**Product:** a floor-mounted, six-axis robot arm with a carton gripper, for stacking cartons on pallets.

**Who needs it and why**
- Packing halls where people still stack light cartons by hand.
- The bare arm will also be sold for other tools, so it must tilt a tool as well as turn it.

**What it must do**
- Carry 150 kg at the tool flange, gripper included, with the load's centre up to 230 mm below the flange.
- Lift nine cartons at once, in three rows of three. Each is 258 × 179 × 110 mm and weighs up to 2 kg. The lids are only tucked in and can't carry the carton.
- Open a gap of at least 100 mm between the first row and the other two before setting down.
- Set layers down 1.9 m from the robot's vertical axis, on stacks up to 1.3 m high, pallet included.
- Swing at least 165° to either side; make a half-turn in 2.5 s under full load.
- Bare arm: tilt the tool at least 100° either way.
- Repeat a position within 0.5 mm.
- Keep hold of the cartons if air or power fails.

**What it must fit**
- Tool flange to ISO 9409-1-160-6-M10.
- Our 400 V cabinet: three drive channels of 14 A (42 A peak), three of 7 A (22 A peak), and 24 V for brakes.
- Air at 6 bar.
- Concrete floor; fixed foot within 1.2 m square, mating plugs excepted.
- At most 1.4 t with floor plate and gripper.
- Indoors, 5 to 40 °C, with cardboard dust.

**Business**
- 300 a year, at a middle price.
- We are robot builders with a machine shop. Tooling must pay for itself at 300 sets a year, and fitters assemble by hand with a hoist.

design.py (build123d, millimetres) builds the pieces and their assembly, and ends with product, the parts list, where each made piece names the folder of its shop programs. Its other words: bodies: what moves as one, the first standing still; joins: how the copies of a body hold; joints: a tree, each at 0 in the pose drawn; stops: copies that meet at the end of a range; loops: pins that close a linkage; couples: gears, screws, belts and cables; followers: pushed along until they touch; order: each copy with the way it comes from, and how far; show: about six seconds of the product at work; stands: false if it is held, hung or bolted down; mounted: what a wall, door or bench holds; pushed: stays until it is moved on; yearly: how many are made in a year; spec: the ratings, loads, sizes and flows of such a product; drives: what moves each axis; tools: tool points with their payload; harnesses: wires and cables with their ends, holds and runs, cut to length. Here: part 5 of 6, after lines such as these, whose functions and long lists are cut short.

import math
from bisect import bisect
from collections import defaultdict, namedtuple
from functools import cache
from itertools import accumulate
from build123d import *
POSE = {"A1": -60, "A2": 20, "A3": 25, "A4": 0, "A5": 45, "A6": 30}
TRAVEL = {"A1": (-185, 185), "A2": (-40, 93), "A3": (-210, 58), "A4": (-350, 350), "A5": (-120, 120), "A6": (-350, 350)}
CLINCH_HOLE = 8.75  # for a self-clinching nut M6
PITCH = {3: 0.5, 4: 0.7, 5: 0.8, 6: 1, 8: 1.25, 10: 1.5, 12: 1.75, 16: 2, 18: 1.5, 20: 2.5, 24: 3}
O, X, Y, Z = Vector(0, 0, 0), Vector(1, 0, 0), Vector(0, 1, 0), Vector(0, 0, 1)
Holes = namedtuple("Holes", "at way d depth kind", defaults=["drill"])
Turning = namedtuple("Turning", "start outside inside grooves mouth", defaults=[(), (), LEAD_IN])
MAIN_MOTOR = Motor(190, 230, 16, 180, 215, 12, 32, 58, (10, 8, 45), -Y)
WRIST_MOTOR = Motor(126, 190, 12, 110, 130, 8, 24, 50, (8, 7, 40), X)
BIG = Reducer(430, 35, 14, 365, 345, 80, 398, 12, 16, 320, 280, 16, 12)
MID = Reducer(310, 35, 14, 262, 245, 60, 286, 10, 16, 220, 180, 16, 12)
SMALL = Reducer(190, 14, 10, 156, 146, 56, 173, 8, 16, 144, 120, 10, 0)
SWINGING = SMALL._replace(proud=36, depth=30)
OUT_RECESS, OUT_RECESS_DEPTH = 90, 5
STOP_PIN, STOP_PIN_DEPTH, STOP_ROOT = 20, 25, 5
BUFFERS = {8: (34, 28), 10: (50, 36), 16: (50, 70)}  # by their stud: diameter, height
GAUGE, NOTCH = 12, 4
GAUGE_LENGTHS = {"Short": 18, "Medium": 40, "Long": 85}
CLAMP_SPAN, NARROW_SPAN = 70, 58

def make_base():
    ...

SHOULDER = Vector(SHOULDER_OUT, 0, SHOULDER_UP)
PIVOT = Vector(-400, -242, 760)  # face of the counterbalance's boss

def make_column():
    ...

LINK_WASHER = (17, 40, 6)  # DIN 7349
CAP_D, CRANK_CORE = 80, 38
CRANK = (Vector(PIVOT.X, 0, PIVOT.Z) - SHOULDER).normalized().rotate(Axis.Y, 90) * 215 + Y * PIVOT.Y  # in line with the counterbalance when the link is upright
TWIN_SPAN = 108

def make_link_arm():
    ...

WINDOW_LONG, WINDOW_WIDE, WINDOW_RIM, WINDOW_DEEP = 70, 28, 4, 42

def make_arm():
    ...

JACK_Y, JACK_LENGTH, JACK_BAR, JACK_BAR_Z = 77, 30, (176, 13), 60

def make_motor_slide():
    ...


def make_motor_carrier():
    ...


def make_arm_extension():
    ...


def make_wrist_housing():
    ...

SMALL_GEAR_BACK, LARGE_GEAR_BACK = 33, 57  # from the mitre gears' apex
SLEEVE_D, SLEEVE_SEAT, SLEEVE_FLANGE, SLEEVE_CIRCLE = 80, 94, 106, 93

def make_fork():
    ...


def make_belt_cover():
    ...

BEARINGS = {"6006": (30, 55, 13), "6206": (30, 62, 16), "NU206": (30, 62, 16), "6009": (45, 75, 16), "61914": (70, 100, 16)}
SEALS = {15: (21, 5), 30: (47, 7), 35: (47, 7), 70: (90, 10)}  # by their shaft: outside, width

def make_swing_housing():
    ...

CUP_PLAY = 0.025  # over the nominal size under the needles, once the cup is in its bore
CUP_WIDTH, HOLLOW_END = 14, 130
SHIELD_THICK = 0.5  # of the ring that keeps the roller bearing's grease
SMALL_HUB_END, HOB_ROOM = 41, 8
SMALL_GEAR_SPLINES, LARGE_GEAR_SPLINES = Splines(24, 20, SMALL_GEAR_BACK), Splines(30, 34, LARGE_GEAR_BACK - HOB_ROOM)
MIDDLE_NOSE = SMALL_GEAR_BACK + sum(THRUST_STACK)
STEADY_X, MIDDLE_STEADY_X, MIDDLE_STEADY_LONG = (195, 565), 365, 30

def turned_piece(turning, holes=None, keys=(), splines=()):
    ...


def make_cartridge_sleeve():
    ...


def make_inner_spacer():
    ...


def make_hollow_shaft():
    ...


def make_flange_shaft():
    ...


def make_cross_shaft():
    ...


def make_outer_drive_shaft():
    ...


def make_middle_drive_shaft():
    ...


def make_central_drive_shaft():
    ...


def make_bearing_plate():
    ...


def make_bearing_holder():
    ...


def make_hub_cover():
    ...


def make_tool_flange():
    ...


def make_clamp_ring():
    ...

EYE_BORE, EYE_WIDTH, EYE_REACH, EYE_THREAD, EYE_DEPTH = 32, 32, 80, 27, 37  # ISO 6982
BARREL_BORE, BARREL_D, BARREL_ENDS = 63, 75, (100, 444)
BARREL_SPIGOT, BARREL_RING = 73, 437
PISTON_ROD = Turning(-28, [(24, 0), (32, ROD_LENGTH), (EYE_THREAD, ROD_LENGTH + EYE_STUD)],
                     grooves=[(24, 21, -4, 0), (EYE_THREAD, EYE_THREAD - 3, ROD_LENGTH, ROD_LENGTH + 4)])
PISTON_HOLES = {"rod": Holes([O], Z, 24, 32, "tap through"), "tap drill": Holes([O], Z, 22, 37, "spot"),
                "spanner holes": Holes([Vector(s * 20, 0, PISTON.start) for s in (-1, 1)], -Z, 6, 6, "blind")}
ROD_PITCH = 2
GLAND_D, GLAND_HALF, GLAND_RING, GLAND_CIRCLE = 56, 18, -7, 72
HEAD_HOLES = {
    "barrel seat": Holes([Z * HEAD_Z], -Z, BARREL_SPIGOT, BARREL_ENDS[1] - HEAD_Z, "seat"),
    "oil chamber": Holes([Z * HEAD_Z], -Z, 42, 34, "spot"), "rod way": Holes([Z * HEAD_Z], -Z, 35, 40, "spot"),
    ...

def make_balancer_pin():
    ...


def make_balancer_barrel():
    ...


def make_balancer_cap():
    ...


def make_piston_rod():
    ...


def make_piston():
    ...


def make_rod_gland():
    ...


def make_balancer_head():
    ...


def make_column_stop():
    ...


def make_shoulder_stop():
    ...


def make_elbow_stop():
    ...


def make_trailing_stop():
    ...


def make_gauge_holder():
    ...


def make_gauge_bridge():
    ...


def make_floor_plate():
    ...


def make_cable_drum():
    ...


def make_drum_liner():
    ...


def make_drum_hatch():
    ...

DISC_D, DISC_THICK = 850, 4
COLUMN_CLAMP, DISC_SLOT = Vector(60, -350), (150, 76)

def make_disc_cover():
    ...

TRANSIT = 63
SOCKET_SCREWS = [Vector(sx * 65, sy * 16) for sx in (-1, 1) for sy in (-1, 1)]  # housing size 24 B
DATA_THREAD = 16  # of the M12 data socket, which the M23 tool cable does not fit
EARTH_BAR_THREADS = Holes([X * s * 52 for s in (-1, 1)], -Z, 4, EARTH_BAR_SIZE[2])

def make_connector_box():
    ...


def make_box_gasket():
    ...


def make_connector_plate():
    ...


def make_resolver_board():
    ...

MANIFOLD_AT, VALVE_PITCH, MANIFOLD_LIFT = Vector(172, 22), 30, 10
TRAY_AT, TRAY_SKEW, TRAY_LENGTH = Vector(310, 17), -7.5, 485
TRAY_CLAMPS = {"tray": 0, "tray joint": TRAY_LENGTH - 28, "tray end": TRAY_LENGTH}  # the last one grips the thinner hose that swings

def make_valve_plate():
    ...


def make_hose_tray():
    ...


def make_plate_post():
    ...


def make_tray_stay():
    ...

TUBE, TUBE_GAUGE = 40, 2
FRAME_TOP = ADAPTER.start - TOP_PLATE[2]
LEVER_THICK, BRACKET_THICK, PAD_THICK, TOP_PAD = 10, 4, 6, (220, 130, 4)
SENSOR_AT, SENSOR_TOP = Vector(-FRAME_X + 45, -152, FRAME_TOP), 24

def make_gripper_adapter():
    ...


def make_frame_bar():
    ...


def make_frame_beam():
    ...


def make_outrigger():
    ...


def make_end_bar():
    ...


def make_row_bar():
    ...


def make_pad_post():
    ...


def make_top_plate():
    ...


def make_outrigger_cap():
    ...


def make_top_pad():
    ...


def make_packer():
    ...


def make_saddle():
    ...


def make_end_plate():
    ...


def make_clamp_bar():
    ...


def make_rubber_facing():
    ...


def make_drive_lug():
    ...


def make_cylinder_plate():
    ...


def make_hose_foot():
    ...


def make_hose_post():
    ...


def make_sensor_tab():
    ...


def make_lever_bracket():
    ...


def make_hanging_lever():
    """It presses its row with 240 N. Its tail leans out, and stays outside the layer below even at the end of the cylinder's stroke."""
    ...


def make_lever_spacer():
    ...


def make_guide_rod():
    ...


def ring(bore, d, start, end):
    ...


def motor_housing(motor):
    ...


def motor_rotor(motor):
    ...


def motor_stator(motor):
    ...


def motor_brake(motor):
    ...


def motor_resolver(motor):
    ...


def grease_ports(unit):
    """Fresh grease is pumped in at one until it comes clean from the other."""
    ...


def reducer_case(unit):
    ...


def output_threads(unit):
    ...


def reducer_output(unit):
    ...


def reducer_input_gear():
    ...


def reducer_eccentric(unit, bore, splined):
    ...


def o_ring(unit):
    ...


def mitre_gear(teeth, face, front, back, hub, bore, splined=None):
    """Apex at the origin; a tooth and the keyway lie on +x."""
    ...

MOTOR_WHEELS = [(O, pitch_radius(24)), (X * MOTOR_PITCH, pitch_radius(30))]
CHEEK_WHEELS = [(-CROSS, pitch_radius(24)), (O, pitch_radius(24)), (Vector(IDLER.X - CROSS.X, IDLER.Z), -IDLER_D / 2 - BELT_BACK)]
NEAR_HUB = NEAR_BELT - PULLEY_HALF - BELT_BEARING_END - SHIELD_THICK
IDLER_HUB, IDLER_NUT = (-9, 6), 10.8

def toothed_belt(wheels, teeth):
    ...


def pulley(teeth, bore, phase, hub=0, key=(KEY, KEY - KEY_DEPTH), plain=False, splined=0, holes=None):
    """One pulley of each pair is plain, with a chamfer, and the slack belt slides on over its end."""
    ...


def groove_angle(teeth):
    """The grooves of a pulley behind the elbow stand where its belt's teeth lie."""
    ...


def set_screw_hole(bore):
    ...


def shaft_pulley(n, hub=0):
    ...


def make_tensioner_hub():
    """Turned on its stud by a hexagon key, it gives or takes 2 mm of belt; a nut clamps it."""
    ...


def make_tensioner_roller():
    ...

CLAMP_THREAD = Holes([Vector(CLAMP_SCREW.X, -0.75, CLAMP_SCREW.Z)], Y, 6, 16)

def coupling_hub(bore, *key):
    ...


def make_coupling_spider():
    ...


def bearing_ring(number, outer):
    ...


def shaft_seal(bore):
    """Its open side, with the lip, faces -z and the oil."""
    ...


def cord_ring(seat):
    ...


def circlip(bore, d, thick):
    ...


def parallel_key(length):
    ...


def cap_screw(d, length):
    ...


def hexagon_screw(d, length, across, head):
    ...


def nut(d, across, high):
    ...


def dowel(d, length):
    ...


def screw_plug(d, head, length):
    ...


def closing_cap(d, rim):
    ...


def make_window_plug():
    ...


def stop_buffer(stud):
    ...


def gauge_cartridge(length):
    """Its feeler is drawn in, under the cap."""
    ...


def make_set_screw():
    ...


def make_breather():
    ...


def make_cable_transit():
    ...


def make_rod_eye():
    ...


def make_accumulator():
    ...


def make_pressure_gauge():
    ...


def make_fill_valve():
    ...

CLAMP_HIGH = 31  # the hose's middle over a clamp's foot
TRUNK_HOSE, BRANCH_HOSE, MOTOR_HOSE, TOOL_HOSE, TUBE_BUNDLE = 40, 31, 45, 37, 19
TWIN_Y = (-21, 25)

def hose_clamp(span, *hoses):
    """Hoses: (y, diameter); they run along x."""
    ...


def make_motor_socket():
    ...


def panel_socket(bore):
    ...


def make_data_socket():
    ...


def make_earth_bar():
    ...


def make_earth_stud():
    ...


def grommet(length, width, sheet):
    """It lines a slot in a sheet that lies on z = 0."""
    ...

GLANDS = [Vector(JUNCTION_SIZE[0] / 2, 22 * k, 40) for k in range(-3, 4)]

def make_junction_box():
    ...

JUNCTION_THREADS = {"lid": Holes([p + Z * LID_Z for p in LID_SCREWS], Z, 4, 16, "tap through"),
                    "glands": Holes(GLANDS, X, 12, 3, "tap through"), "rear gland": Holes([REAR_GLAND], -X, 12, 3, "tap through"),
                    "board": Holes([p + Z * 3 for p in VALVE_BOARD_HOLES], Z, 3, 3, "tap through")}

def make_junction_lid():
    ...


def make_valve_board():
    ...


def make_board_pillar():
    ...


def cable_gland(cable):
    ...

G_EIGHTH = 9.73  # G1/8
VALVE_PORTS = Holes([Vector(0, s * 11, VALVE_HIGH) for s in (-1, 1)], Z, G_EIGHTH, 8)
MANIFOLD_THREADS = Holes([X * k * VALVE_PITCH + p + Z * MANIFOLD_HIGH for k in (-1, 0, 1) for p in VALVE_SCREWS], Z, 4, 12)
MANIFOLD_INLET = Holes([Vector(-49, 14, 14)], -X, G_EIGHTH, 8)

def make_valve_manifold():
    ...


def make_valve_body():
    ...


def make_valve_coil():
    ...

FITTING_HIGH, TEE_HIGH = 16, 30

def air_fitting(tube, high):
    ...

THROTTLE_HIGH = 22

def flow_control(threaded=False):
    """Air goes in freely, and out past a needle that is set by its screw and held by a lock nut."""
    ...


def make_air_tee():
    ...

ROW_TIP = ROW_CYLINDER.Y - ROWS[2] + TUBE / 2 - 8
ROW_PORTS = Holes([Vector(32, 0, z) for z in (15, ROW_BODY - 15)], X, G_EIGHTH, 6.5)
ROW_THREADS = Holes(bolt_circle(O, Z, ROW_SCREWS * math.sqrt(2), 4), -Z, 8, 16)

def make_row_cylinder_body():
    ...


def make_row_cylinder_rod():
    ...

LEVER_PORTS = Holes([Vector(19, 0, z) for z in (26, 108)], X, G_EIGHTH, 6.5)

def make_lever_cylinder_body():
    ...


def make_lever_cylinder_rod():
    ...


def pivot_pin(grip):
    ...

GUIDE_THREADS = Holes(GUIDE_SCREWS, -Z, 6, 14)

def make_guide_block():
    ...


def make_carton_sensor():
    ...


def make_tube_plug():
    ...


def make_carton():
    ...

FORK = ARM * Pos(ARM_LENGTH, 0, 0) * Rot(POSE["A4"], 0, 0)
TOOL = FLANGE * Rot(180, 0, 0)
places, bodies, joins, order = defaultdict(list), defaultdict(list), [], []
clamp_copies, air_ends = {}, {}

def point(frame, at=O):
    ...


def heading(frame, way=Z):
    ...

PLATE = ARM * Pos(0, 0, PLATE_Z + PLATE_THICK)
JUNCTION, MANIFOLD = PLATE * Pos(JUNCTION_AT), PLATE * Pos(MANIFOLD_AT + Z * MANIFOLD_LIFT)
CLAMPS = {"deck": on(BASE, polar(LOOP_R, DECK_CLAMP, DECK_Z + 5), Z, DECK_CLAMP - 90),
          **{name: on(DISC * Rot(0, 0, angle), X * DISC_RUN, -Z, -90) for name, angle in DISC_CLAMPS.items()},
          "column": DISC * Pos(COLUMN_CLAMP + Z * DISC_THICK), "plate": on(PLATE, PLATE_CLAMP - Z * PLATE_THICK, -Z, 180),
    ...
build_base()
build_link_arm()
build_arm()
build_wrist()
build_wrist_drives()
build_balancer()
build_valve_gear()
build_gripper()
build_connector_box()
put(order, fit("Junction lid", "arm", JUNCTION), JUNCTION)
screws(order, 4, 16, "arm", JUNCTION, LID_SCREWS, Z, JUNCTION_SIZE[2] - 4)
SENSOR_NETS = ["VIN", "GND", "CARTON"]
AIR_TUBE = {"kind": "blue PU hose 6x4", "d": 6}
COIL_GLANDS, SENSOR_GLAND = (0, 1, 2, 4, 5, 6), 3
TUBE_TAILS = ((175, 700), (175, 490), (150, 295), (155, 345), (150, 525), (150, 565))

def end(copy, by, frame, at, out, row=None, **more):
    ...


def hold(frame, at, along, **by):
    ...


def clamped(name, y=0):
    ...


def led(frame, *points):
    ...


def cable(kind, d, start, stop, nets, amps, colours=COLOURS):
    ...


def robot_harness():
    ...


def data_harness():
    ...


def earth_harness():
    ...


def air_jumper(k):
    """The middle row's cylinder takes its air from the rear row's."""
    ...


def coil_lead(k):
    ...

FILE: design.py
def gripper_harness():
    tubes = [(f"valve {k}{side}", f"cylinder {k}{side}") for k in range(3) for side in "ab"]
    ends = {f"{unit}{side}": mouth for unit, mouths in air_ends.items() if unit not in ("manifold", "cylinder 3") for side, mouth in zip("ab", mouths)}
    ends |= {"board": {"board": "Valve board-1", "ref": "J8", "out": heading(JUNCTION, X)}, "sensor": end("Carton sensor-1", "lead", TOOL, SENSOR_AT + Z * SENSOR_TOP, Z, X, pitch=1.5)}
    holds = {"gland": hold(JUNCTION, GLANDS[SENSOR_GLAND] + X * 7, X, by=f"Cable gland-{SENSOR_GLAND + 1}"), "hose start": hold(CLAMPS["tray"], (-35, 0, CLAMP_HIGH), X),
             **{name: clamped(name) for name in (*TRAY_CLAMPS, "gripper", "beam")}, "hose end": hold(CLAMPS["gripper"], (45, 0, CLAMP_HIGH), X),
             "fan": hold(TOOL, (185, -145, FRAME_TOP + 42), (1, 0.7, 0.1))}
    loop = [(-333, -84, 229), (-244, -205, 148), (-150, -356, 58), (-61, -405, -23), (20, -380, -150)]
    runs = [["board", 70, "gland", 300, *led(PLATE, (120, 38, 100), (200, 30, 125)), "hose start"], ["hose start", 35, "tray"],
            {"via": ["tray", TRAY_CLAMPS["tray joint"] + 1, "tray joint"], "cover": "conduit 28"},
            {"via": ["tray joint", TRAY_LENGTH - TRAY_CLAMPS["tray joint"], "tray end", 975, *led(FORK, *loop), "gripper"], "cover": "conduit 23"},
            ["gripper", 45, "hose end", 210, "sensor"], {"via": ["hose end", 425, *led(TOOL, (-120, -120, -35)), "beam", 112, "fan"], "cover": "white spiral"},
            *(run for (start, stop), (near, far) in zip(tubes, TUBE_TAILS) for run in ([start, near, "hose start"], ["fan", far, stop]))]
    return {"name": "Gripper", "after": "@gripper", "ends": ends, "holds": holds, "runs": runs,
            "cables": [cable("3x0.34 white robot cable", 4.5, "board", "sensor", SENSOR_NETS, 0.03, ["brown", "blue", "black"]),
                       *({**AIR_TUBE, "from": start, "to": stop} for start, stop in tubes)]}


harnesses = [robot_harness(), data_harness(), earth_harness(), *map(coil_lead, range(6)), gripper_harness(), *map(air_jumper, range(2))]


def copies(name, piece):
    return [place * piece for place in places[name]]


if __name__ == "__main__":
    assembly = Compound(children=[
        *copies("Base", make_base()),  # Base
        *copies("Harness clamp", hose_clamp(CLAMP_SPAN, (0, TRUNK_HOSE))),  # Harness clamp
        *copies("Screw M6x20", cap_screw(6, 20)),  # Screw M6x20
        *copies("Cable drum", make_cable_drum()),  # Cable drum
        *copies("Clinch nut", turned_piece(Turning(-1.4, [(CLINCH_HOLE, 0), (11.1, 4.1)], [(6, 4.1)], mouth=0))),  # Clinch nut
        *copies("Drum liner", make_drum_liner()),  # Drum liner
        *copies("Drum hatch", make_drum_hatch()),  # Drum hatch
        *copies("Trailing stop", make_trailing_stop()),  # Trailing stop
        *copies("Screw M6x12", cap_screw(6, 12)),  # Screw M6x12
        *copies("Column", make_column()),  # Column
        *copies("Main reducer case", reducer_case(BIG)),  # Main reducer case
        *copies("Main reducer output", reducer_output(BIG)),  # Main reducer output
        *copies("Main reducer input gear", reducer_input_gear()),  # Main reducer input gear
        *copies("Main reducer O-ring", o_ring(BIG)),  # Main reducer O-ring
        *copies("Screw M12x55", cap_screw(12, 55)),  # Screw M12x55
        *copies("Disc cover", make_disc_cover()),  # Disc cover
        *copies("Grease plug", screw_plug(8, 12, 8)),  # Grease plug
        *copies("Column stop", make_column_stop()),  # Column stop
        *copies("Stop pin", dowel(STOP_PIN, 2 * STOP_PIN_DEPTH)),  # Stop pin
        *copies("Screw M16x65", cap_screw(16, 65)),  # Screw M16x65
        *copies("Crash damper", stop_buffer(16)),  # Crash damper
        *copies("Short gauge cartridge", gauge_cartridge(GAUGE_LENGTHS["Short"])),  # Short gauge cartridge
        *copies("Medium gauge cartridge", gauge_cartridge(GAUGE_LENGTHS["Medium"])),  # Medium gauge cartridge
        *copies("Long gauge cartridge", gauge_cartridge(GAUGE_LENGTHS["Long"])),  # Long gauge cartridge
        *copies("Gauge holder", make_gauge_holder()),  # Gauge holder
        *copies("Gauge bridge", make_gauge_bridge()),  # Gauge bridge
        *copies("Slot edging", grommet(*DISC_SLOT, DISC_THICK)),  # Slot edging
        *copies("Screw M6x25", cap_screw(6, 25)),  # Screw M6x25
        *copies("Nut M6", nut(6, 10, 7)),  # Nut M6
        *copies("Branch clamp", hose_clamp(CLAMP_SPAN, (0, BRANCH_HOSE))),  # Branch clamp
        *copies("Twin clamp", hose_clamp(TWIN_SPAN, *zip(TWIN_Y, (MOTOR_HOSE, BRANCH_HOSE)))),  # Twin clamp
        *copies("Screw M16x60", cap_screw(16, 60)),  # Screw M16x60
        *copies("Foot pin", dowel(20, 50)),  # Foot pin
        *copies("Floor plate", make_floor_plate()),  # Floor plate
        *copies("Foot bolt", hexagon_screw(24, 55, 36, 15)),  # Foot bolt
        *copies("Main motor housing", motor_housing(MAIN_MOTOR)),  # Main motor housing
        *copies("Main motor stator", motor_stator(MAIN_MOTOR)),  # Main motor stator
        *copies("Main motor brake", motor_brake(MAIN_MOTOR)),  # Main motor brake
        *copies("Main motor resolver", motor_resolver(MAIN_MOTOR)),  # Main motor resolver
        *copies("Main motor rotor", motor_rotor(MAIN_MOTOR)),  # Main motor rotor
        *copies("Screw M12x35", cap_screw(12, 35)),  # Screw M12x35
        *copies("Link arm", make_link_arm()),  # Link arm
        *copies("Link washer", ring(*LINK_WASHER[:2], 0, LINK_WASHER[2])),  # Link washer
        *copies("Closing cap", closing_cap(CAP_D, CAP_D + 8)),  # Closing cap
        *copies("Shoulder stop", make_shoulder_stop()),  # Shoulder stop
        *copies("Screw M16x50", cap_screw(16, 50)),  # Screw M16x50
        *copies("Buffer", stop_buffer(8)),  # Buffer
        *copies("Shoulder buffer", stop_buffer(10)),  # Shoulder buffer
        *copies("Wrist buffer", stop_buffer(8)),  # Wrist buffer
        *copies("Elbow stop", make_elbow_stop()),  # Elbow stop
        *copies("Screw M10x50", cap_screw(10, 50)),  # Screw M10x50
        *copies("Arm", make_arm()),  # Arm
        *copies("Elbow reducer case", reducer_case(MID)),  # Elbow reducer case
        *copies("Elbow reducer output", reducer_output(MID)),  # Elbow reducer output
        *copies("Elbow reducer input gear", reducer_input_gear()),  # Elbow reducer input gear
        *copies("Elbow reducer O-ring", o_ring(MID)),  # Elbow reducer O-ring
        *copies("Screw M10x55", cap_screw(10, 55)),  # Screw M10x55
        *copies("Wrist housing", make_wrist_housing()),  # Wrist housing
        *copies("Oil plug", screw_plug(10, 14, 10)),  # Oil plug
        *copies("Arm extension", make_arm_extension()),  # Arm extension
        *copies("Extension dowel", dowel(8, 20)),  # Extension dowel
        *copies("Clamp ring", make_clamp_ring()),  # Clamp ring
        *copies("Screw M10x40", cap_screw(10, 40)),  # Screw M10x40
        *copies("Wrist reducer case", reducer_case(SMALL)),  # Wrist reducer case
        *copies("Wrist reducer output", reducer_output(SMALL)),  # Wrist reducer output
        *copies("Wrist reducer hollow eccentric", reducer_eccentric(SMALL, 45, 30)),  # Wrist reducer hollow eccentric
        *copies("Wrist reducer O-ring", o_ring(SMALL)),  # Wrist reducer O-ring
        *copies("Screw M8x30", cap_screw(8, 30)),  # Screw M8x30
        *copies("Outer drive shaft", make_outer_drive_shaft()),  # Outer drive shaft
        *copies("Key 5x18", parallel_key(18)),  # Key 5x18
        *copies("Needle bearing HK3020", ring(30 + CUP_PLAY, 37, 0, 20)),  # Needle bearing HK3020
        *copies("Middle drive shaft", make_middle_drive_shaft()),  # Middle drive shaft
        *copies("Steady bush", ring(15.04, 17.5, 0, 20)),  # Steady bush
        *copies("Steady sleeve", ring(17.5, 20.8, 0, 20)),  # Steady sleeve
        *copies("Middle steady bush", ring(30.06, 34, 0, MIDDLE_STEADY_LONG)),  # Middle steady bush
        *copies("Middle steady sleeve", ring(34, 36.8, 0, MIDDLE_STEADY_LONG)),  # Middle steady sleeve
        *copies("Needle bearing HK1514", ring(15 + CUP_PLAY, 21, 0, CUP_WIDTH)),  # Needle bearing HK1514
        *copies("Bearing 6006 inner ring", bearing_ring("6006", outer=False)),  # Bearing 6006 inner ring
        *copies("Bearing 6006 outer ring", bearing_ring("6006", outer=True)),  # Bearing 6006 outer ring
        *copies("Bearing plate", make_bearing_plate()),  # Bearing plate
        *copies("Shaft seal 30", shaft_seal(30)),  # Shaft seal 30
        *copies("Plate O-ring", cord_ring(OUT_RECESS)),  # Plate O-ring
        *copies("Large mitre gear", mitre_gear(36, 10, 34, LARGE_GEAR_BACK, 39, 30, (MIDDLE_NOSE + 0.2, LARGE_GEAR_SPLINES.end))),  # Large mitre gear
        *copies("Central drive shaft", make_central_drive_shaft()),  # Central drive shaft
        *copies("Key 5x12", parallel_key(12)),  # Key 5x12
        *copies("Central mitre gear", mitre_gear(24, 8, 21, SMALL_GEAR_BACK, 36, 15)),  # Central mitre gear
        *copies("Thrust washer", ring(15.05, 28, 0, 0.98)),  # Thrust washer
        *copies("Thrust needle cage", ring(15.05, 28, 0, 2)),  # Thrust needle cage
        *copies("Fork", make_fork()),  # Fork
        *copies("Fork dowel", dowel(10, 30)),  # Fork dowel
        *copies("Hardened washer", ring(10.5, 20, 0, 2)),  # Hardened washer
        *copies("Screw M10x130", cap_screw(10, 130)),  # Screw M10x130
        *copies("Cross shaft", make_cross_shaft()),  # Cross shaft
        *copies("Bearing holder", make_bearing_holder()),  # Bearing holder
        *copies("Bearing cap", closing_cap(62, 68)),  # Bearing cap
        *copies("Sleeve O-ring", cord_ring(SLEEVE_D)),  # Sleeve O-ring
        *copies("Screw M5x12", cap_screw(5, 12)),  # Screw M5x12
        *copies("Cartridge sleeve", make_cartridge_sleeve()),  # Cartridge sleeve
        *copies("Hollow shaft", make_hollow_shaft()),  # Hollow shaft
        *copies("Inner spacer", make_inner_spacer()),  # Inner spacer
        *copies("Bearing NU206 inner ring", bearing_ring("NU206", outer=False)),  # Bearing NU206 inner ring
        *copies("Bearing NU206 outer ring", bearing_ring("NU206", outer=True)),  # Bearing NU206 outer ring
        *copies("Bearing 6206 inner ring", bearing_ring("6206", outer=False)),  # Bearing 6206 inner ring
        *copies("Bearing 6206 outer ring", bearing_ring("6206", outer=True)),  # Bearing 6206 outer ring
        *copies("Grease shield", ring(30.1, 58, 0.02, SHIELD_THICK)),  # Grease shield
        *copies("Circlip 55", circlip(49, 58, 2)),  # Circlip 55
        *copies("Shaft seal 15", shaft_seal(15)),  # Shaft seal 15
        *copies("Shaft seal 35", shaft_seal(35)),  # Shaft seal 35
        *copies("Shaft seal 70", shaft_seal(70)),  # Shaft seal 70
        *copies("Small mitre gear", mitre_gear(24, 8, 21, SMALL_HUB_END, 36, 24, SMALL_GEAR_SPLINES[1:])),  # Small mitre gear
        *copies("Swing housing", make_swing_housing()),  # Swing housing
        *copies("Bearing 61914 inner ring", bearing_ring("61914", outer=False)),  # Bearing 61914 inner ring
        *copies("Bearing 61914 outer ring", bearing_ring("61914", outer=True)),  # Bearing 61914 outer ring
        *copies("Swing reducer case", reducer_case(SWINGING)),  # Swing reducer case
        *copies("Swing reducer output", reducer_output(SWINGING)),  # Swing reducer output
        *copies("Swing reducer eccentric", reducer_eccentric(SWINGING, 30, 18)),  # Swing reducer eccentric
        *copies("Wrist reducer eccentric", reducer_eccentric(SMALL, 30, 30)),  # Wrist reducer eccentric
        *copies("Flange shaft", make_flange_shaft()),  # Flange shaft
        *copies("Tool flange", make_tool_flange()),  # Tool flange
        *copies("Screw M10x25", cap_screw(10, 25)),  # Screw M10x25
        *copies("Tool dowel", dowel(10, 20)),  # Tool dowel
        *copies("Hub cover", make_hub_cover()),  # Hub cover
        *copies("Screw M10x35", cap_screw(10, 35)),  # Screw M10x35
        *copies("Plain near pulley", pulley(24, 30, 0, NEAR_HUB, plain=True, splined=24)),  # Plain near pulley
        *copies("Near pulley", pulley(24, 30, 0, NEAR_HUB, splined=24)),  # Near pulley
        *copies("Cheek belt", toothed_belt(CHEEK_WHEELS, 78)),  # Cheek belt
        *copies("Tensioner stud", turned_piece(Turning(-90, [(12, 0)]))),  # Tensioner stud
        *copies("Tensioner spacer", ring(12.5, 24, 0, 15)),  # Tensioner spacer
        *copies("Tensioner hub", make_tensioner_hub()),  # Tensioner hub
        *copies("Tensioner roller", make_tensioner_roller()),  # Tensioner roller
        *copies("Tensioner nut", nut(12, 18, IDLER_NUT)),  # Tensioner nut
        *copies("Plain far pulley", pulley(24, 15, 7.5, plain=True)),  # Plain far pulley
        *copies("Circlip 15", circlip(14.3, 20, 1)),  # Circlip 15
        *copies("Far pulley", pulley(24, 15, 7.5)),  # Far pulley
        *copies("Belt cover", make_belt_cover()),  # Belt cover
        *copies("Bearing 6009 inner ring", bearing_ring("6009", outer=False)),  # Bearing 6009 inner ring
        *copies("Bearing 6009 outer ring", bearing_ring("6009", outer=True)),  # Bearing 6009 outer ring
        *copies("Large washer", ring(8.4, 24, 0, 2)),  # Large washer
        *copies("Screw M8x16", cap_screw(8, 16)),  # Screw M8x16
        *copies("Outer shaft pulley", shaft_pulley(4, 14)),  # Outer shaft pulley
        *copies("Motor belt", toothed_belt(MOTOR_WHEELS, 62)),  # Motor belt
        *copies("Middle shaft pulley", shaft_pulley(5)),  # Middle shaft pulley
        *copies("Set screw", make_set_screw()),  # Set screw
        *copies("Carrier dowel", dowel(8, 20)),  # Carrier dowel
        *copies("Motor carrier", make_motor_carrier()),  # Motor carrier
        *copies("Motor slide", make_motor_slide()),  # Motor slide
        *copies("Slide washer", ring(8.4, 16, 0, 1.6)),  # Slide washer
        *copies("Jack screw", hexagon_screw(6, JACK_LENGTH, 10, 4)),  # Jack screw
        *copies("Jack nut", nut(6, 10, 5.2)),  # Jack nut
        *copies("Window plug", make_window_plug()),  # Window plug
        *copies("Port plug", closing_cap(WINDOW_WIDE, WINDOW_WIDE + 6)),  # Port plug
        *copies("Wrist motor housing", motor_housing(WRIST_MOTOR)),  # Wrist motor housing
        *copies("Wrist motor stator", motor_stator(WRIST_MOTOR)),  # Wrist motor stator
        *copies("Wrist motor brake", motor_brake(WRIST_MOTOR)),  # Wrist motor brake
        *copies("Wrist motor resolver", motor_resolver(WRIST_MOTOR)),  # Wrist motor resolver
        *copies("Wrist motor rotor", motor_rotor(WRIST_MOTOR)),  # Wrist motor rotor
        *copies("Motor pulley", pulley(24, WRIST_MOTOR.shaft, groove_angle(24), key=(WRIST_MOTOR.key[0], 3), plain=True)),  # Motor pulley
        *copies("Screw M8x25", cap_screw(8, 25)),  # Screw M8x25
        *copies("Shaft coupling hub", coupling_hub(15)),  # Shaft coupling hub
        *copies("Coupling spider", make_coupling_spider()),  # Coupling spider

        *copies("Motor coupling hub", coupling_hub(WRIST_MOTOR.shaft, WRIST_MOTOR.key[0], 3)),  # Motor coupling hub
        *copies("Balancer pin", make_balancer_pin()),  # Balancer pin
        *copies("Balancer head", make_balancer_head()),  # Balancer head
        *copies("Rod gland", make_rod_gland()),  # Rod gland
        *copies("Rod seal", ring(31, 40, 0, 5.8)),  # Rod seal
        *copies("Rod guide ring", circlip(32.05, 35, 9.7)),  # Rod guide ring
        *copies("Rod wiper", ring(31.2, 40, 0, 4.2)),  # Rod wiper
        *copies("Gland O-ring", cord_ring(GLAND_D)),  # Gland O-ring
        *copies("Piston rod", make_piston_rod()),  # Piston rod
        *copies("Piston", make_piston()),  # Piston
        *copies("Piston seal", ring(53, BARREL_BORE + 1.4, 0, 8)),  # Piston seal
        *copies("Piston guide ring", circlip(60, BARREL_BORE - 0.06, 9.7)),  # Piston guide ring
        *copies("Barrel seal", cord_ring(BARREL_SPIGOT)),  # Barrel seal
        *copies("Breather", make_breather()),  # Breather
        *copies("Balancer barrel", make_balancer_barrel()),  # Balancer barrel
        *copies("Tie rod", turned_piece(Turning(-385, [(12, 0)]))),  # Tie rod
        *copies("Balancer cap", make_balancer_cap()),  # Balancer cap
        *copies("Nut M12", nut(12, 18, 14.4)),  # Nut M12
        *copies("Rod eye", make_rod_eye()),  # Rod eye
        *copies("Accumulator", make_accumulator()),  # Accumulator
        *copies("Gallery plug", screw_plug(18, 23, 12)),  # Gallery plug
        *copies("Pressure gauge", make_pressure_gauge()),  # Pressure gauge
        *copies("Fill valve", make_fill_valve()),  # Fill valve
        *copies("Circlip 32", circlip(30.3, 40, 1.5)),  # Circlip 32
        *copies("Motor hose clamp", hose_clamp(CLAMP_SPAN, (0, MOTOR_HOSE))),  # Motor hose clamp
        *copies("Plate post", make_plate_post()),  # Plate post
        *copies("Tray stay", make_tray_stay()),  # Tray stay
        *copies("Valve plate", make_valve_plate()),  # Valve plate
        *copies("Hose tray", make_hose_tray()),  # Hose tray
        *copies("Supply hose clamp", hose_clamp(NARROW_SPAN, (0, BRANCH_HOSE))),  # Supply hose clamp
        *copies("Tool hose clamp", hose_clamp(NARROW_SPAN, (0, TOOL_HOSE))),  # Tool hose clamp
        *copies("Junction box", make_junction_box()),  # Junction box
        *copies("Nut M5", nut(5, 8, 6.2)),  # Nut M5
        *copies("Cable gland", cable_gland(4.6)),  # Cable gland
        *copies("Supply gland", cable_gland(7.1)),  # Supply gland
        *copies("Board pillar", make_board_pillar()),  # Board pillar
        *copies("Valve board", make_valve_board()),  # Valve board
        *copies("Screw M3x5", cap_screw(3, 5)),  # Screw M3x5
        *copies("Screw M8x20", cap_screw(8, 20)),  # Screw M8x20
        *copies("Screw M8x120", cap_screw(8, 120)),  # Screw M8x120
        *copies("Screw M8x150", cap_screw(8, 150)),  # Screw M8x150
        *copies("Manifold spacer", ring(5.3, 12, 0, MANIFOLD_LIFT)),  # Manifold spacer
        *copies("Valve manifold", make_valve_manifold()),  # Valve manifold
        *copies("Check valve", air_fitting(8, FITTING_HIGH)),  # Check valve
        *copies("Valve body", make_valve_body()),  # Valve body
        *copies("Valve coil", make_valve_coil()),  # Valve coil
        *copies("Screw M4x45", cap_screw(4, 45)),  # Screw M4x45
        *copies("Air fitting", air_fitting(6, FITTING_HIGH)),  # Air fitting
        *copies("Screw M5x25", cap_screw(5, 25)),  # Screw M5x25
        *copies("Frame bar", make_frame_bar()),  # Frame bar
        *copies("Frame beam", make_frame_beam()),  # Frame beam
        *copies("Top plate", make_top_plate()),  # Top plate
        *copies("Outrigger cap", make_outrigger_cap()),  # Outrigger cap
        *copies("Outrigger", make_outrigger()),  # Outrigger
        *copies("End bar", make_end_bar()),  # End bar
        *copies("Cylinder plate", make_cylinder_plate()),  # Cylinder plate
        *copies("Hose post", make_hose_post()),  # Hose post
        *copies("Hose foot", make_hose_foot()),  # Hose foot
        *copies("Sensor tab", make_sensor_tab()),  # Sensor tab
        *copies("Packer", make_packer()),  # Packer
        *copies("Row bar", make_row_bar()),  # Row bar
        *copies("End plate", make_end_plate()),  # End plate
        *copies("Lever bracket", make_lever_bracket()),  # Lever bracket
        *copies("Pad post", make_pad_post()),  # Pad post
        *copies("Top pad", make_top_pad()),  # Top pad
        *copies("Saddle", make_saddle()),  # Saddle
        *copies("Drive lug", make_drive_lug()),  # Drive lug
        *copies("Guide block", make_guide_block()),  # Guide block
        *copies("Screw M6x16", cap_screw(6, 16)),  # Screw M6x16
        *copies("Guide rod", make_guide_rod()),  # Guide rod
        *copies("Tube plug", make_tube_plug()),  # Tube plug
        *copies("Row cylinder body", make_row_cylinder_body()),  # Row cylinder body
        *copies("Row cylinder rod", make_row_cylinder_rod()),  # Row cylinder rod
        *copies("Rod nut", nut(16, 24, 8)),  # Rod nut
        *copies("Hanging lever", make_hanging_lever()),  # Hanging lever
        *copies("Clamp bar", make_clamp_bar()),  # Clamp bar
        *copies("Rubber facing", make_rubber_facing()),  # Rubber facing
        *copies("Lever spacer", make_lever_spacer()),  # Lever spacer
        *copies("Long pivot pin", pivot_pin(TUBE + 2 * BRACKET_THICK)),  # Long pivot pin
        *copies("E-clip", circlip(8, 16, 1)),  # E-clip
        *copies("Lever cylinder body", make_lever_cylinder_body()),  # Lever cylinder body
        *copies("Lever cylinder rod", make_lever_cylinder_rod()),  # Lever cylinder rod
        *copies("Short pivot pin", pivot_pin(20)),  # Short pivot pin
        *copies("Air tee", make_air_tee()),  # Air tee
        *copies("Flow control", flow_control()),  # Flow control
        *copies("Threaded flow control", flow_control(threaded=True)),  # Threaded flow control
        *copies("Tube clamp", hose_clamp(NARROW_SPAN, (0, TUBE_BUNDLE))),  # Tube clamp
        *copies("Carton sensor", make_carton_sensor()),  # Carton sensor
        *copies("Sensor nut", nut(18, 24, 4)),  # Sensor nut
        *copies("Gripper adapter", make_gripper_adapter()),  # Gripper adapter
        *copies("Carton", make_carton()),  # Carton
        *copies("Connector box", make_connector_box()),  # Connector box
        *copies("Cable transit", make_cable_transit()),  # Cable transit
        *copies("Transit nut", nut(TRANSIT, 70, 6)),  # Transit nut
        *copies("Box gasket", make_box_gasket()),  # Box gasket
        *copies("Earth stud", make_earth_stud()),  # Earth stud
        *copies("Connector plate", make_connector_plate()),  # Connector plate
        *copies("Nut M8", nut(8, 13, 9.2)),  # Nut M8
        *copies("Motor socket", make_motor_socket()),  # Motor socket
        *copies("Screw M4x8", cap_screw(4, 8)),  # Screw M4x8
        *copies("Signal socket", panel_socket(0)),  # Signal socket
        *copies("Data socket", make_data_socket()),  # Data socket
        *copies("Data socket nut", nut(DATA_THREAD, 20, 3)),  # Data socket nut
        *copies("Earth bar", make_earth_bar()),  # Earth bar
        *copies("Air inlet", panel_socket(6)),  # Air inlet
        *copies("Panel nut", nut(20, 26, 4)),  # Panel nut
        *copies("Board spacer", nut(3, 5.5, 8)),  # Board spacer
        *copies("Resolver board", make_resolver_board()),  # Resolver board
        *copies("Junction lid", make_junction_lid()),  # Junction lid
        *copies("Screw M4x16", cap_screw(4, 16)),  # Screw M4x16
    ])

ORANGE, BLACK, BRIGHT = "#f5821f paint", "#17171a paint", "stainless steel"
MADE = {
    ("ductile iron", ORANGE): ["Base", "Column"],
    ("aluminium A356", ORANGE): ["Link arm", "Arm", "Motor carrier", "Arm extension", "Wrist housing", "Fork", "Belt cover", "Swing housing"],
    ("aluminium 6061-T6", ORANGE): ["Hub cover", "Bearing holder", "Gauge holder", "Gauge bridge"],
    ("aluminium 6061-T6", "aluminium"): ["Clamp ring", "Plate post", "Tray stay"],
    ("aluminium 6061-T6", "steel"): ["Gripper adapter"],  # anodised steel grey
    ("steel C45", "steel"): ["Cartridge sleeve", "Inner spacer", "Bearing plate", "Outer drive shaft", "Middle drive shaft", "Central drive shaft", "Cross shaft"],
    ("ductile iron", "steel"): ["Piston", "Rod gland"],
    ("alloy steel 42CrMo4", "steel"): ["Hollow shaft", "Flange shaft", "Balancer pin"],
    ("alloy steel 42CrMo4", "blackened steel"): ["Tool flange", "Trailing stop"],
    ("hardened shaft steel", "steel"): ["Piston rod", "Guide rod"],
    ("structural steel S355", BLACK): ["Balancer barrel", "Balancer cap", "Column stop", "Shoulder stop", "Elbow stop"],
    ("structural steel S355", "blackened steel"): ["Motor slide"],
    ("aluminium A356", BLACK): ["Connector box"],
    ("ductile iron", BLACK): ["Balancer head"],
    ("mild steel S235", "#77786f paint"): ["Floor plate"],
    ("mild steel S235", ORANGE): ["Disc cover"],
    ("steel DC01", BLACK): ["Cable drum", "Drum hatch", "Connector plate"],
    ("stainless steel 304", BRIGHT): ["Valve plate", "Hose tray", "Frame bar", "Frame beam", "Outrigger", "End bar", "Row bar", "Pad post", "Top plate", "Top pad", "Packer", "Saddle",
                                      "End plate", "Clamp bar", "Drive lug", "Cylinder plate", "Hose foot", "Hose post", "Sensor tab", "Lever bracket", "Hanging lever", "Outrigger cap"],
    ("acetal (POM)", "white plastic"): ["Lever spacer"],
    ("ABS", "black plastic"): ["Drum liner"],
    ("rubber NBR", "black rubber"): ["Rubber facing", "Box gasket"],
    ("FR4", "green plastic"): ["Resolver board", "Valve board"]}


def thread(male, d, pitch, z0, z1):
    return {"male": male, "d": d, "pitch": pitch, "from": [0, 0, z0], "to": [0, 0, z1]}


def tapped(holes, pitch=None):
    return [{"male": False, "d": holes.d, "pitch": pitch or PITCH.get(holes.d, 0.907), "from": list(p), "to": list(p - holes.way * holes.depth)} for p in holes.at]


def bought(name, finish="steel", grams=None, material="steel", **more):
    return {"bought": name, "finish": finish, **({"material": material, "grams": grams} if grams else {}), **more}


def motor_pieces(kind, name, *grams):
    parts = {"housing": BLACK, "stator": "copper", "rotor": "steel", "brake": "blackened steel", "resolver": "aluminium"}
    return {f"{kind} motor {part}": bought(name, finish, g) for (part, finish), g in zip(parts.items(), grams)}


def reducer_pieces(kind, unit, name, case, output, **inputs):
    return {f"{kind} reducer case": bought(name, ORANGE, case, threads=[t for port in grease_ports(unit) for t in tapped(port)]),
            f"{kind} reducer output": bought(name, ORANGE, output, threads=tapped(output_threads(unit))),
            **{f"{kind} reducer {part.replace('_', ' ')}": bought(name, "steel", g) for part, g in inputs.items()}}


PIECES = {
    **{name: {"folder": name.lower().replace(" ", "_"), "material": material, "finish": finish} for (material, finish), names in MADE.items() for name in names},
    **{name: bought("ISO4762 " + name.split()[1], ORANGE if name in ("Screw M8x30", "Screw M10x35", "Screw M10x55") else "blackened steel") for name in places if name.startswith("Screw M")},
    **motor_pieces("Main", "AC servo motor 400 V 4.9 kW 3000 rpm, 27 N m at standstill, 80 N m peak, with resolver and 24 V holding brake", 6000, 10500, 6000, 2200, 300),
    **motor_pieces("Wrist", "AC servo motor 400 V 2.3 kW 3000 rpm, 11 N m at standstill, 35 N m peak, with resolver and 24 V holding brake", 4900, 2900, 2800, 1000, 200),
    **reducer_pieces("Main", BIG, "two-stage cycloidal reducer 185:1, 7000 N m, with angular-contact main bearings, sealed and greased", 40000, 58000, input_gear=3000),
    **reducer_pieces("Elbow", MID, "two-stage cycloidal reducer 185:1, 4400 N m, with angular-contact main bearings, sealed and greased", 19000, 24000, input_gear=3000),
    **reducer_pieces("Wrist", SMALL, "hollow cycloidal reducer 190 x 80, 90:1, 780 N m, 1960 N m peak, with main bearing, sealed and greased", 3300, 6000, eccentric=1100, hollow_eccentric=650),
    **reducer_pieces("Swing", SWINGING, "hollow cycloidal reducer 190 x 80, middle flange, 90:1, 780 N m, 1960 N m peak, with main bearing, sealed and greased", 2700, 6600, eccentric=1100),
    **{f"{kind} reducer O-ring": bought(f"O-ring {unit.pilot - 5} x 3, NBR", "black rubber", unit.pilot / 40, "rubber NBR") for kind, unit in (("Main", BIG), ("Elbow", MID), ("Wrist", SMALL))},
    **{f"Bearing {n} {side} ring": bought((f"cylindrical roller bearing {n}, greased" if n.startswith("NU") else f"ball bearing {n}-2RS") + f", {d} x {big} x {w}",
                                          "steel", round((big * big - d * d) * w * share))
       for n, (d, big, w) in BEARINGS.items() for side, share in (("inner", 0.0015), ("outer", 0.0028))},
    "Needle bearing HK1514": bought("drawn cup needle bearing HK1514-RS, 15 x 21 x 14", "steel", 13),
    "Grease shield": bought("sheet steel grease retaining ring for a 30 x 62 bearing, clamped at its bore", "zinc steel", 7),
    "Thrust needle cage": bought("needle thrust cage AXK 1528, 15 x 28 x 2, greased", "steel", 4),
    "Steady bush": bought("rubber-mounted sintered bronze drive shaft bush 15 x 20.8 x 20", "brass", 9, "bronze"),
    "Steady sleeve": bought("rubber-mounted sintered bronze drive shaft bush 15 x 20.8 x 20", "black rubber", 2, "rubber NBR"),
    "Middle steady bush": bought("rubber-mounted sintered bronze drive shaft bush 30 x 36.8 x 30", "brass", 42, "bronze"),
    "Middle steady sleeve": bought("rubber-mounted sintered bronze drive shaft bush 30 x 36.8 x 30", "black rubber", 6, "rubber NBR"),
    "Sleeve O-ring": bought("ORING 76x2.5", "black rubber"), "Plate O-ring": bought("ORING 86x2.5", "black rubber"),
    "Thrust washer": bought("hardened thrust washer AS 1528, 15 x 28 x 1", "steel", 3),
    "Needle bearing HK3020": bought("drawn cup needle bearing HK3020-2RS, 30 x 37 x 20", "steel", 38),
    **{f"Shaft seal {d}": bought(f"rotary shaft seal {d} x {big} x {w}, type A, nbr", "black rubber", round((big * big - d * d) * w * 0.0015), "rubber NBR") for d, (big, w) in SEALS.items()},
    "Small mitre gear": bought("mitre gear, module 2, 24 teeth, splined bore 24, case-hardened", "steel", 115),
    "Central mitre gear": bought("mitre gear, module 2, 24 teeth, bore 15 with keyway, case-hardened", "steel", 95),
    "Large mitre gear": bought("mitre gear, module 2, 36 teeth, splined bore 30, case-hardened", "steel", 270),
    **{name: bought(f"timing pulley HTD 8M, {teeth} teeth, 20 mm belt, bore {bore}, {'splined' if bore >= 30 else 'keyway'}, {rims}", "steel", grams) for name, teeth, bore, rims, grams in (
        ("Near pulley", 24, 30, "flanged", 370), ("Plain near pulley", 24, 30, "plain", 355), ("Far pulley", 24, 15, "flanged", 440), ("Plain far pulley", 24, 15, "plain", 425),
        ("Motor pulley", 24, 24, "plain", 375), ("Outer shaft pulley", 30, 45, "flanged", 530), ("Middle shaft pulley", 30, 30, "flanged", 630))},
    "Cheek belt": bought("timing belt round-tooth 8 mm, 20 wide, endless, 624 long, 78 teeth", "black rubber", 70, "rubber", flexible=True),
    "Motor belt": bought("timing belt round-tooth 8 mm, 20 wide, endless, 496 long, 62 teeth", "black rubber", 55, "rubber", flexible=True),
    **{f"{side} coupling hub": bought(f"clamping hub of a backlash-free jaw coupling size 24, bore {bore} with keyway", "aluminium", 130, "aluminium", threads=tapped(CLAMP_THREAD))
       for side, bore in (("Shaft", 15), ("Motor", WRIST_MOTOR.shaft))},
    "Coupling spider": bought("jaw coupling spider size 24, 98 Shore A, 60 N m", "red rubber", 15, "TPU"),
    **{f"Tensioner {part}": bought("eccentric belt tensioner roller 52 x 22 with sealed ball bearing", "steel", grams) for part, grams in (("hub", 90), ("roller", 170))},
    "Tensioner stud": bought("ROD M12x90", "zinc steel"), "Tensioner nut": bought("ISO4032 M12", "zinc steel"),
    "Tensioner spacer": bought("spacer sleeve 12.5 x 24 x 15", "zinc steel", 38),
    "Set screw": bought("ISO4026 M4x10", "blackened steel"), "Slide washer": bought("ISO7089 M8", "zinc steel"), "Hardened washer": bought("ISO7089 M10", "blackened steel"),  # 300 HV
    **{f"Key 5x{n}": bought(f"parallel key DIN 6885 A 5 x 5 x {n}", "steel", n / 5) for n in (12, 18)},
    "Circlip 55": bought("internal circlip DIN 472 55 x 2", "blackened steel", 8, "spring steel", flexible=True),
    "Circlip 32": bought("external circlip DIN 471 32 x 1.5", "blackened steel", 4, "spring steel", flexible=True),
    "Circlip 15": bought("external circlip DIN 471 15 x 1", "blackened steel", 1, "spring steel", flexible=True),
    "Large washer": bought("ISO7093 M8", BRIGHT),
    "Link washer": bought("heavy washer DIN 7349, {} x {} x {}, 300 HV".format(*LINK_WASHER), "blackened steel", 48),
    "E-clip": bought("DIN6799 8", BRIGHT),
    "Foot bolt": bought("ISO4017 M24x55", "zinc steel"),
    "Jack screw": bought(f"ISO4017 M6x{JACK_LENGTH}", "zinc steel"), "Jack nut": bought("ISO4032 M6", "zinc steel"),
    "Foot pin": bought("ISO2338 20x50"), "Tool dowel": bought("ISO2338 10x20"), "Carrier dowel": bought("ISO2338 8x20"),
    "Stop pin": bought("ISO2338 20x50"), "Fork dowel": bought("ISO2338 10x30"), "Extension dowel": bought("ISO2338 8x20"),
    **{f"Nut M{d}": bought(f"ISO7040 M{d}", "zinc steel") for d in (5, 6, 8, 12)},
    "Manifold spacer": bought("spacer sleeve 5.3 x 12 x 10", "aluminium", 2.5, "aluminium"),
    "Tie rod": bought("ROD M12x385", "zinc steel"),
    "Rod nut": bought("piston rod nut M16 x 1.5", "zinc steel", 18, threads=[thread(False, 16, 1.5, 0, 8)]),
    "Panel nut": bought("lock nut M20 x 1.5", "zinc steel", 8, threads=[thread(False, 20, 1.5, 0, 4)]),
    "Clinch nut": bought("self-clinching nut M6 for 2 mm sheet", "zinc steel", 2.5, threads=[thread(False, 6, 1, -1.4, 4.1)]),
    "Board spacer": bought("hexagon standoff M3 x 8, tapped through", "brass", 1, "brass", threads=[thread(False, 3, 0.5, 0, 8)]),
    "Board pillar": bought("hexagon standoff M3 x 30, male and female", "brass", 6, "brass", threads=[thread(True, 3, 0.5, 0, -3), thread(False, 3, 0.5, 30, 22)]),
    "Oil plug": bought("screw plug M10 with seal, hexagon socket", ORANGE, 8, threads=[thread(True, 10, 1.5, 0, -10)]),
    "Grease plug": bought("screw plug M8 with seal, hexagon socket", ORANGE, 5, threads=[thread(True, 8, 1.25, 0, -8)]),
    **{f"{size} gauge cartridge": bought(f"gauge cartridge M12 x {length} with sprung feeler and cap", "zinc steel", 12 + 0.8 * length, threads=[thread(True, GAUGE, PITCH[GAUGE], 0, -length)])
       for size, length in GAUGE_LENGTHS.items()},
    "Gallery plug": bought("screw plug M18 x 1.5 with seal and 210 bar rupture disc", "zinc steel", 30, threads=[thread(True, 18, 1.5, 0, -12)]),
    "Pressure gauge": bought("pressure gauge 50, 250 bar, back entry M18 x 1.5 with seal", BRIGHT, 160, threads=[thread(True, 18, 1.5, 0, -12)]),
    "Fill valve": bought("hydraulic filling coupling M18 x 1.5 with check valve, seal and cap", "zinc steel", 85, threads=[thread(True, 18, 1.5, 0, -12)]),
    "Closing cap": bought("closing cap 80, rubber-covered", "black rubber", 40, "rubber NBR"),
    "Bearing cap": bought("closing cap 62, rubber-covered", "black rubber", 25, "rubber NBR"),
    "Window plug": bought(f"oval blanking plug {WINDOW_LONG} x {WINDOW_WIDE}", "black rubber", 13, "rubber NBR"),
    "Port plug": bought(f"blanking plug {WINDOW_WIDE}", "black rubber", 5, "rubber NBR"),
    **{name: bought("polyurethane stop buffer {} x {} with M{} stud".format(*BUFFERS[stud], stud), "black rubber", grams, "rubber", threads=[thread(True, stud, PITCH[stud], 0, -stud - 2)])
       for name, stud, grams in (("Buffer", 8, 45), ("Shoulder buffer", 10, 130))},
    "Crash damper": bought("single-use crash damper {} x {} of co-polyester with M16 stud, 4500 J over 52 mm, 120 kN at most".format(*BUFFERS[16]), "black plastic", 220, "TPU",
                           threads=[thread(True, 16, PITCH[16], 0, -18)]),
    "Rod eye": bought("hydraulic rod eye ISO 6982, plain bearing 32, M27 x 2", BLACK, 1200, threads=[thread(False, EYE_THREAD, ROD_PITCH, EYE_REACH, EYE_REACH - EYE_DEPTH)]),
    "Accumulator": bought("diaphragm accumulator 0.95 l, 250 bar, on a stand pipe M18 x 1.5 with seal", BLACK, 4000, threads=[thread(True, 18, 1.5, 0, -14)]),
    "Rod seal": bought("hydraulic rod seal 32 x 40 x 5.8, ISO 5597, 250 bar", "black rubber", 5, "rubber NBR"),
    "Piston seal": bought("hydraulic piston seal 63 x 53 x 8, 250 bar", "black rubber", 9, "rubber NBR"),
    "Rod wiper": bought("hydraulic rod wiper 32 x 40 x 4", "black rubber", 3, "rubber NBR"),
    "Rod guide ring": bought("split guide ring 32 x 35 x 9.7", "brown plastic", 3, "PTFE", flexible=True),
    "Piston guide ring": bought("split guide ring 60 x 63 x 9.7", "brown plastic", 6, "PTFE", flexible=True),
    "Barrel seal": bought("ORING 68x2.5", "black rubber"), "Gland O-ring": bought("ORING 52x2.5", "black rubber"),
    "Breather": bought("sintered breather filter M6", "brass", 4, "brass", threads=[thread(True, 6, 1, 0, -6)]),
    "Harness clamp": bought(f"conduit clamp {TRUNK_HOSE}", "black plastic", 50, "PA6"),
    "Branch clamp": bought(f"conduit clamp {BRANCH_HOSE}", "black plastic", 42, "PA6"),
    "Supply hose clamp": bought(f"conduit clamp {BRANCH_HOSE}, narrow foot", "light grey plastic", 38, "PA6"),
    "Tube clamp": bought(f"conduit clamp {TUBE_BUNDLE}", "light grey plastic", 32, "PA6"),
    "Motor hose clamp": bought(f"conduit clamp {MOTOR_HOSE}", "black plastic", 45, "PA6"),
    "Tool hose clamp": bought(f"conduit clamp {TOOL_HOSE}", "dark grey plastic", 45, "PA6"),
    "Twin clamp": bought(f"twin conduit clamp {MOTOR_HOSE} and {BRANCH_HOSE}", "black plastic", 75, "PA6"),
    "Motor socket": bought("heavy-duty panel socket 24 B, IP65, six modules of 3 x 40 A 830 V and 4 x 10 A, and earth", "aluminium", 420, "aluminium",
                           threads=tapped(Holes(SOCKET_SCREWS, -Z, 4, 6))),
    "Earth stud": bought("earth stud M8 with paint-cutting collar and M6 terminal nut", "brass", 23, "brass", threads=[thread(True, 8, 1.25, 0, -20)]),
    "Cable transit": bought("split EMC cable gland M63, IP66, with a sealing insert for 14 cables", "zinc steel", 320, "brass", threads=[thread(True, TRANSIT, 1.5, 0, -16)]),
    "Transit nut": bought("paint-cutting lock nut M63 x 1.5", "zinc steel", 55, "brass", threads=[thread(False, TRANSIT, 1.5, 0, 6)]),
    "Slot edging": bought("rubber grommet strip for 4 mm sheet, 390 long", "black rubber", 14, "rubber"),
    "Signal socket": bought("M23 signal panel socket, 12 contacts", "zinc steel", 60, "brass", threads=[thread(True, 20, 1.5, 0, -12)]),
    "Data socket": bought("M12 panel socket, A-coded, 8 pins, solder cups", "zinc steel", 25, "brass", threads=[thread(True, DATA_THREAD, 1.5, 0, -10)]),
    "Data socket nut": bought("lock nut M16 x 1.5", "zinc steel", 4, threads=[thread(False, DATA_THREAD, 1.5, 0, 3)]),
    "Earth bar": bought("earth terminal bar, 8 screw terminals for 1.5 to 10 mm2, 63 A", "brass", 100, "brass", threads=tapped(EARTH_BAR_THREADS)),
    "Air inlet": bought("bulkhead push-in air fitting M20 x 1.5, 8 mm tube", "brass", 60, "brass", threads=[thread(True, 20, 1.5, 0, -12)]),
    "Junction box": bought("die-cast enclosure 195 x 170 x 70, drilled", "#b9b2a8 paint", 750, "aluminium",
                           threads=[t for name, holes in JUNCTION_THREADS.items() for t in tapped(holes, 1.5 if "gland" in name else None)]),
    "Junction lid": bought("enclosure lid 195 x 170 with gasket", "#b9b2a8 paint", 330, "aluminium"),
    "Cable gland": bought("cable gland M12 for 4.5 mm cable", "white plastic", 4, "PA6", threads=[thread(True, 12, 1.5, 0, -6)]),
    "Supply gland": bought("cable gland M12 for 7 mm cable", "white plastic", 4, "PA6", threads=[thread(True, 12, 1.5, 0, -6)]),
    "Valve manifold": bought("valve manifold, 3 stations, G1/8, with silencers", "aluminium", 380, "aluminium", threads=tapped(MANIFOLD_THREADS) + tapped(MANIFOLD_INLET)),
    "Valve body": bought("pneumatic solenoid valve 5/2, G1/8, 24 V DC 3 W, two coils", "aluminium", 170, "aluminium", threads=tapped(VALVE_PORTS)),
    "Valve coil": bought("pneumatic solenoid valve 5/2, G1/8, 24 V DC 3 W, two coils", "black plastic", 70, "PA6"),
    **{name: bought(f"push-in pneumatic fitting G1/8, {kind}, 10 bar", "zinc steel", grams, "brass", threads=[thread(True, G_EIGHTH, 0.907, 0, -6)]) for name, kind, grams in (
        ("Air fitting", "straight, 6 mm tube", 10), ("Air tee", "swivelling run tee, 6 mm tube", 18), ("Check valve", "with non-return valve, 8 mm tube", 16))},
    "Flow control": bought("one-way flow control valve G1/8, push-in for 6 mm tube, meter-out, with lock nut, 10 bar", "zinc steel", 26, "brass", threads=[thread(True, G_EIGHTH, 0.907, 0, -6)]),
    "Threaded flow control": bought("one-way flow control valve G1/8, male and female, meter-out, with lock nut, 10 bar", "zinc steel", 28, "brass",
                                    threads=[thread(True, G_EIGHTH, 0.907, 0, -6), thread(False, G_EIGHTH, 0.907, THROTTLE_HIGH, THROTTLE_HIGH - 7)]),
    "Row cylinder body": bought("profile air cylinder, bore 50, stroke 125, ports G1/8, 1178 N at 6 bar", "#5d574d paint", 1300, "aluminium", threads=tapped(ROW_PORTS) + tapped(ROW_THREADS)),
    "Row cylinder rod": bought("profile air cylinder, bore 50, stroke 125, ports G1/8, 1178 N at 6 bar", "chrome", 700, threads=[thread(True, 16, 1.5, ROW_TIP, ROW_TIP + 32)]),
    "Lever cylinder body": bought("round air cylinder 32 x 25 with rod clevis, 483 N at 6 bar", "aluminium", 330, "aluminium", threads=tapped(LEVER_PORTS)),
    "Lever cylinder rod": bought("round air cylinder 32 x 25 with rod clevis, 483 N at 6 bar", "chrome", 200),
    "Long pivot pin": bought("clevis pin 10 x 52 with groove", BRIGHT, 36, "stainless steel"),
    "Short pivot pin": bought("clevis pin 10 x 24 with groove", BRIGHT, 19, "stainless steel"),
    "Guide block": bought("housed linear ball bush 20, long", "aluminium", 520, "aluminium", threads=tapped(GUIDE_THREADS)),
    "Carton sensor": bought("diffuse photoelectric sensor M18, short, 24 V PNP, 300 mm", "zinc steel", 30, "brass", threads=[thread(True, 18, 1, BRACKET_THICK, -8)]),
    "Sensor nut": bought("lock nut M18 x 1", "zinc steel", 7, threads=[thread(False, 18, 1, 0, 4)]),
    "Tube plug": bought("tube plug 40 x 40", "light grey plastic", 8, "LDPE"),
    "Carton": bought("filled carton 258 x 179 x 110", "#eef1f4 paint", 1800, "card", prop=True)}
PIECES["Wrist buffer"] = {**PIECES["Buffer"], "finish": ORANGE}  # sprayed with the wrist
PIECES["Balancer head"]["threads"] = tapped(HEAD_HOLES["tie rods"])
PIECES["Piston rod"]["threads"] = [thread(True, 24, ROD_PITCH, PISTON_ROD.start, -4)]
PIECES["Piston"]["threads"] = tapped(PISTON_HOLES["rod"], ROD_PITCH)
PIECES["Outer shaft pulley"]["threads"], PIECES["Middle shaft pulley"]["threads"] = (tapped(set_screw_hole(bore)) for bore in (45, 30))


def hinge(name, parent, child, frame, at=O, way=Z, **more):
    return {"name": name, "type": "hinge", "on": parent, "moves": child, "at": point(frame, at), "axis": heading(frame, way), **more}


def slide(name, parent, child, frame, way, low, high):
    return {**hinge(name, parent, child, frame, O, way), "type": "slide", "range": [low, high]}


def axis(name, *where):
    return hinge(name, *where, range=[end - POSE[name] for end in TRAVEL[name]])


def spindle(body, parent, *where):
    return hinge(body, parent, body, *where)


def drive(joint, motor, rated, peak, speed, **more):
    return {"joint": joint, "by": [motor.format("stator"), motor.format("rotor")], "rated": rated, "peak": peak, "speed": speed, "brake": True, **more}


def couple(follows, leads, *between, **how):
    return {"follows": follows, "drive": leads, "between": between, **how}


BALANCER_SHORTEST = (Vector(PIVOT.X, 0, PIVOT.Z) - SHOULDER).length - Vector(CRANK.X, 0, CRANK.Z).length

product = {
    "name": "Six-axis palletizing robot, 150 kg, with carton gripper",
    "yearly": 300,
    "pieces": PIECES,
    "bodies": dict(bodies),
    "joins": joins,
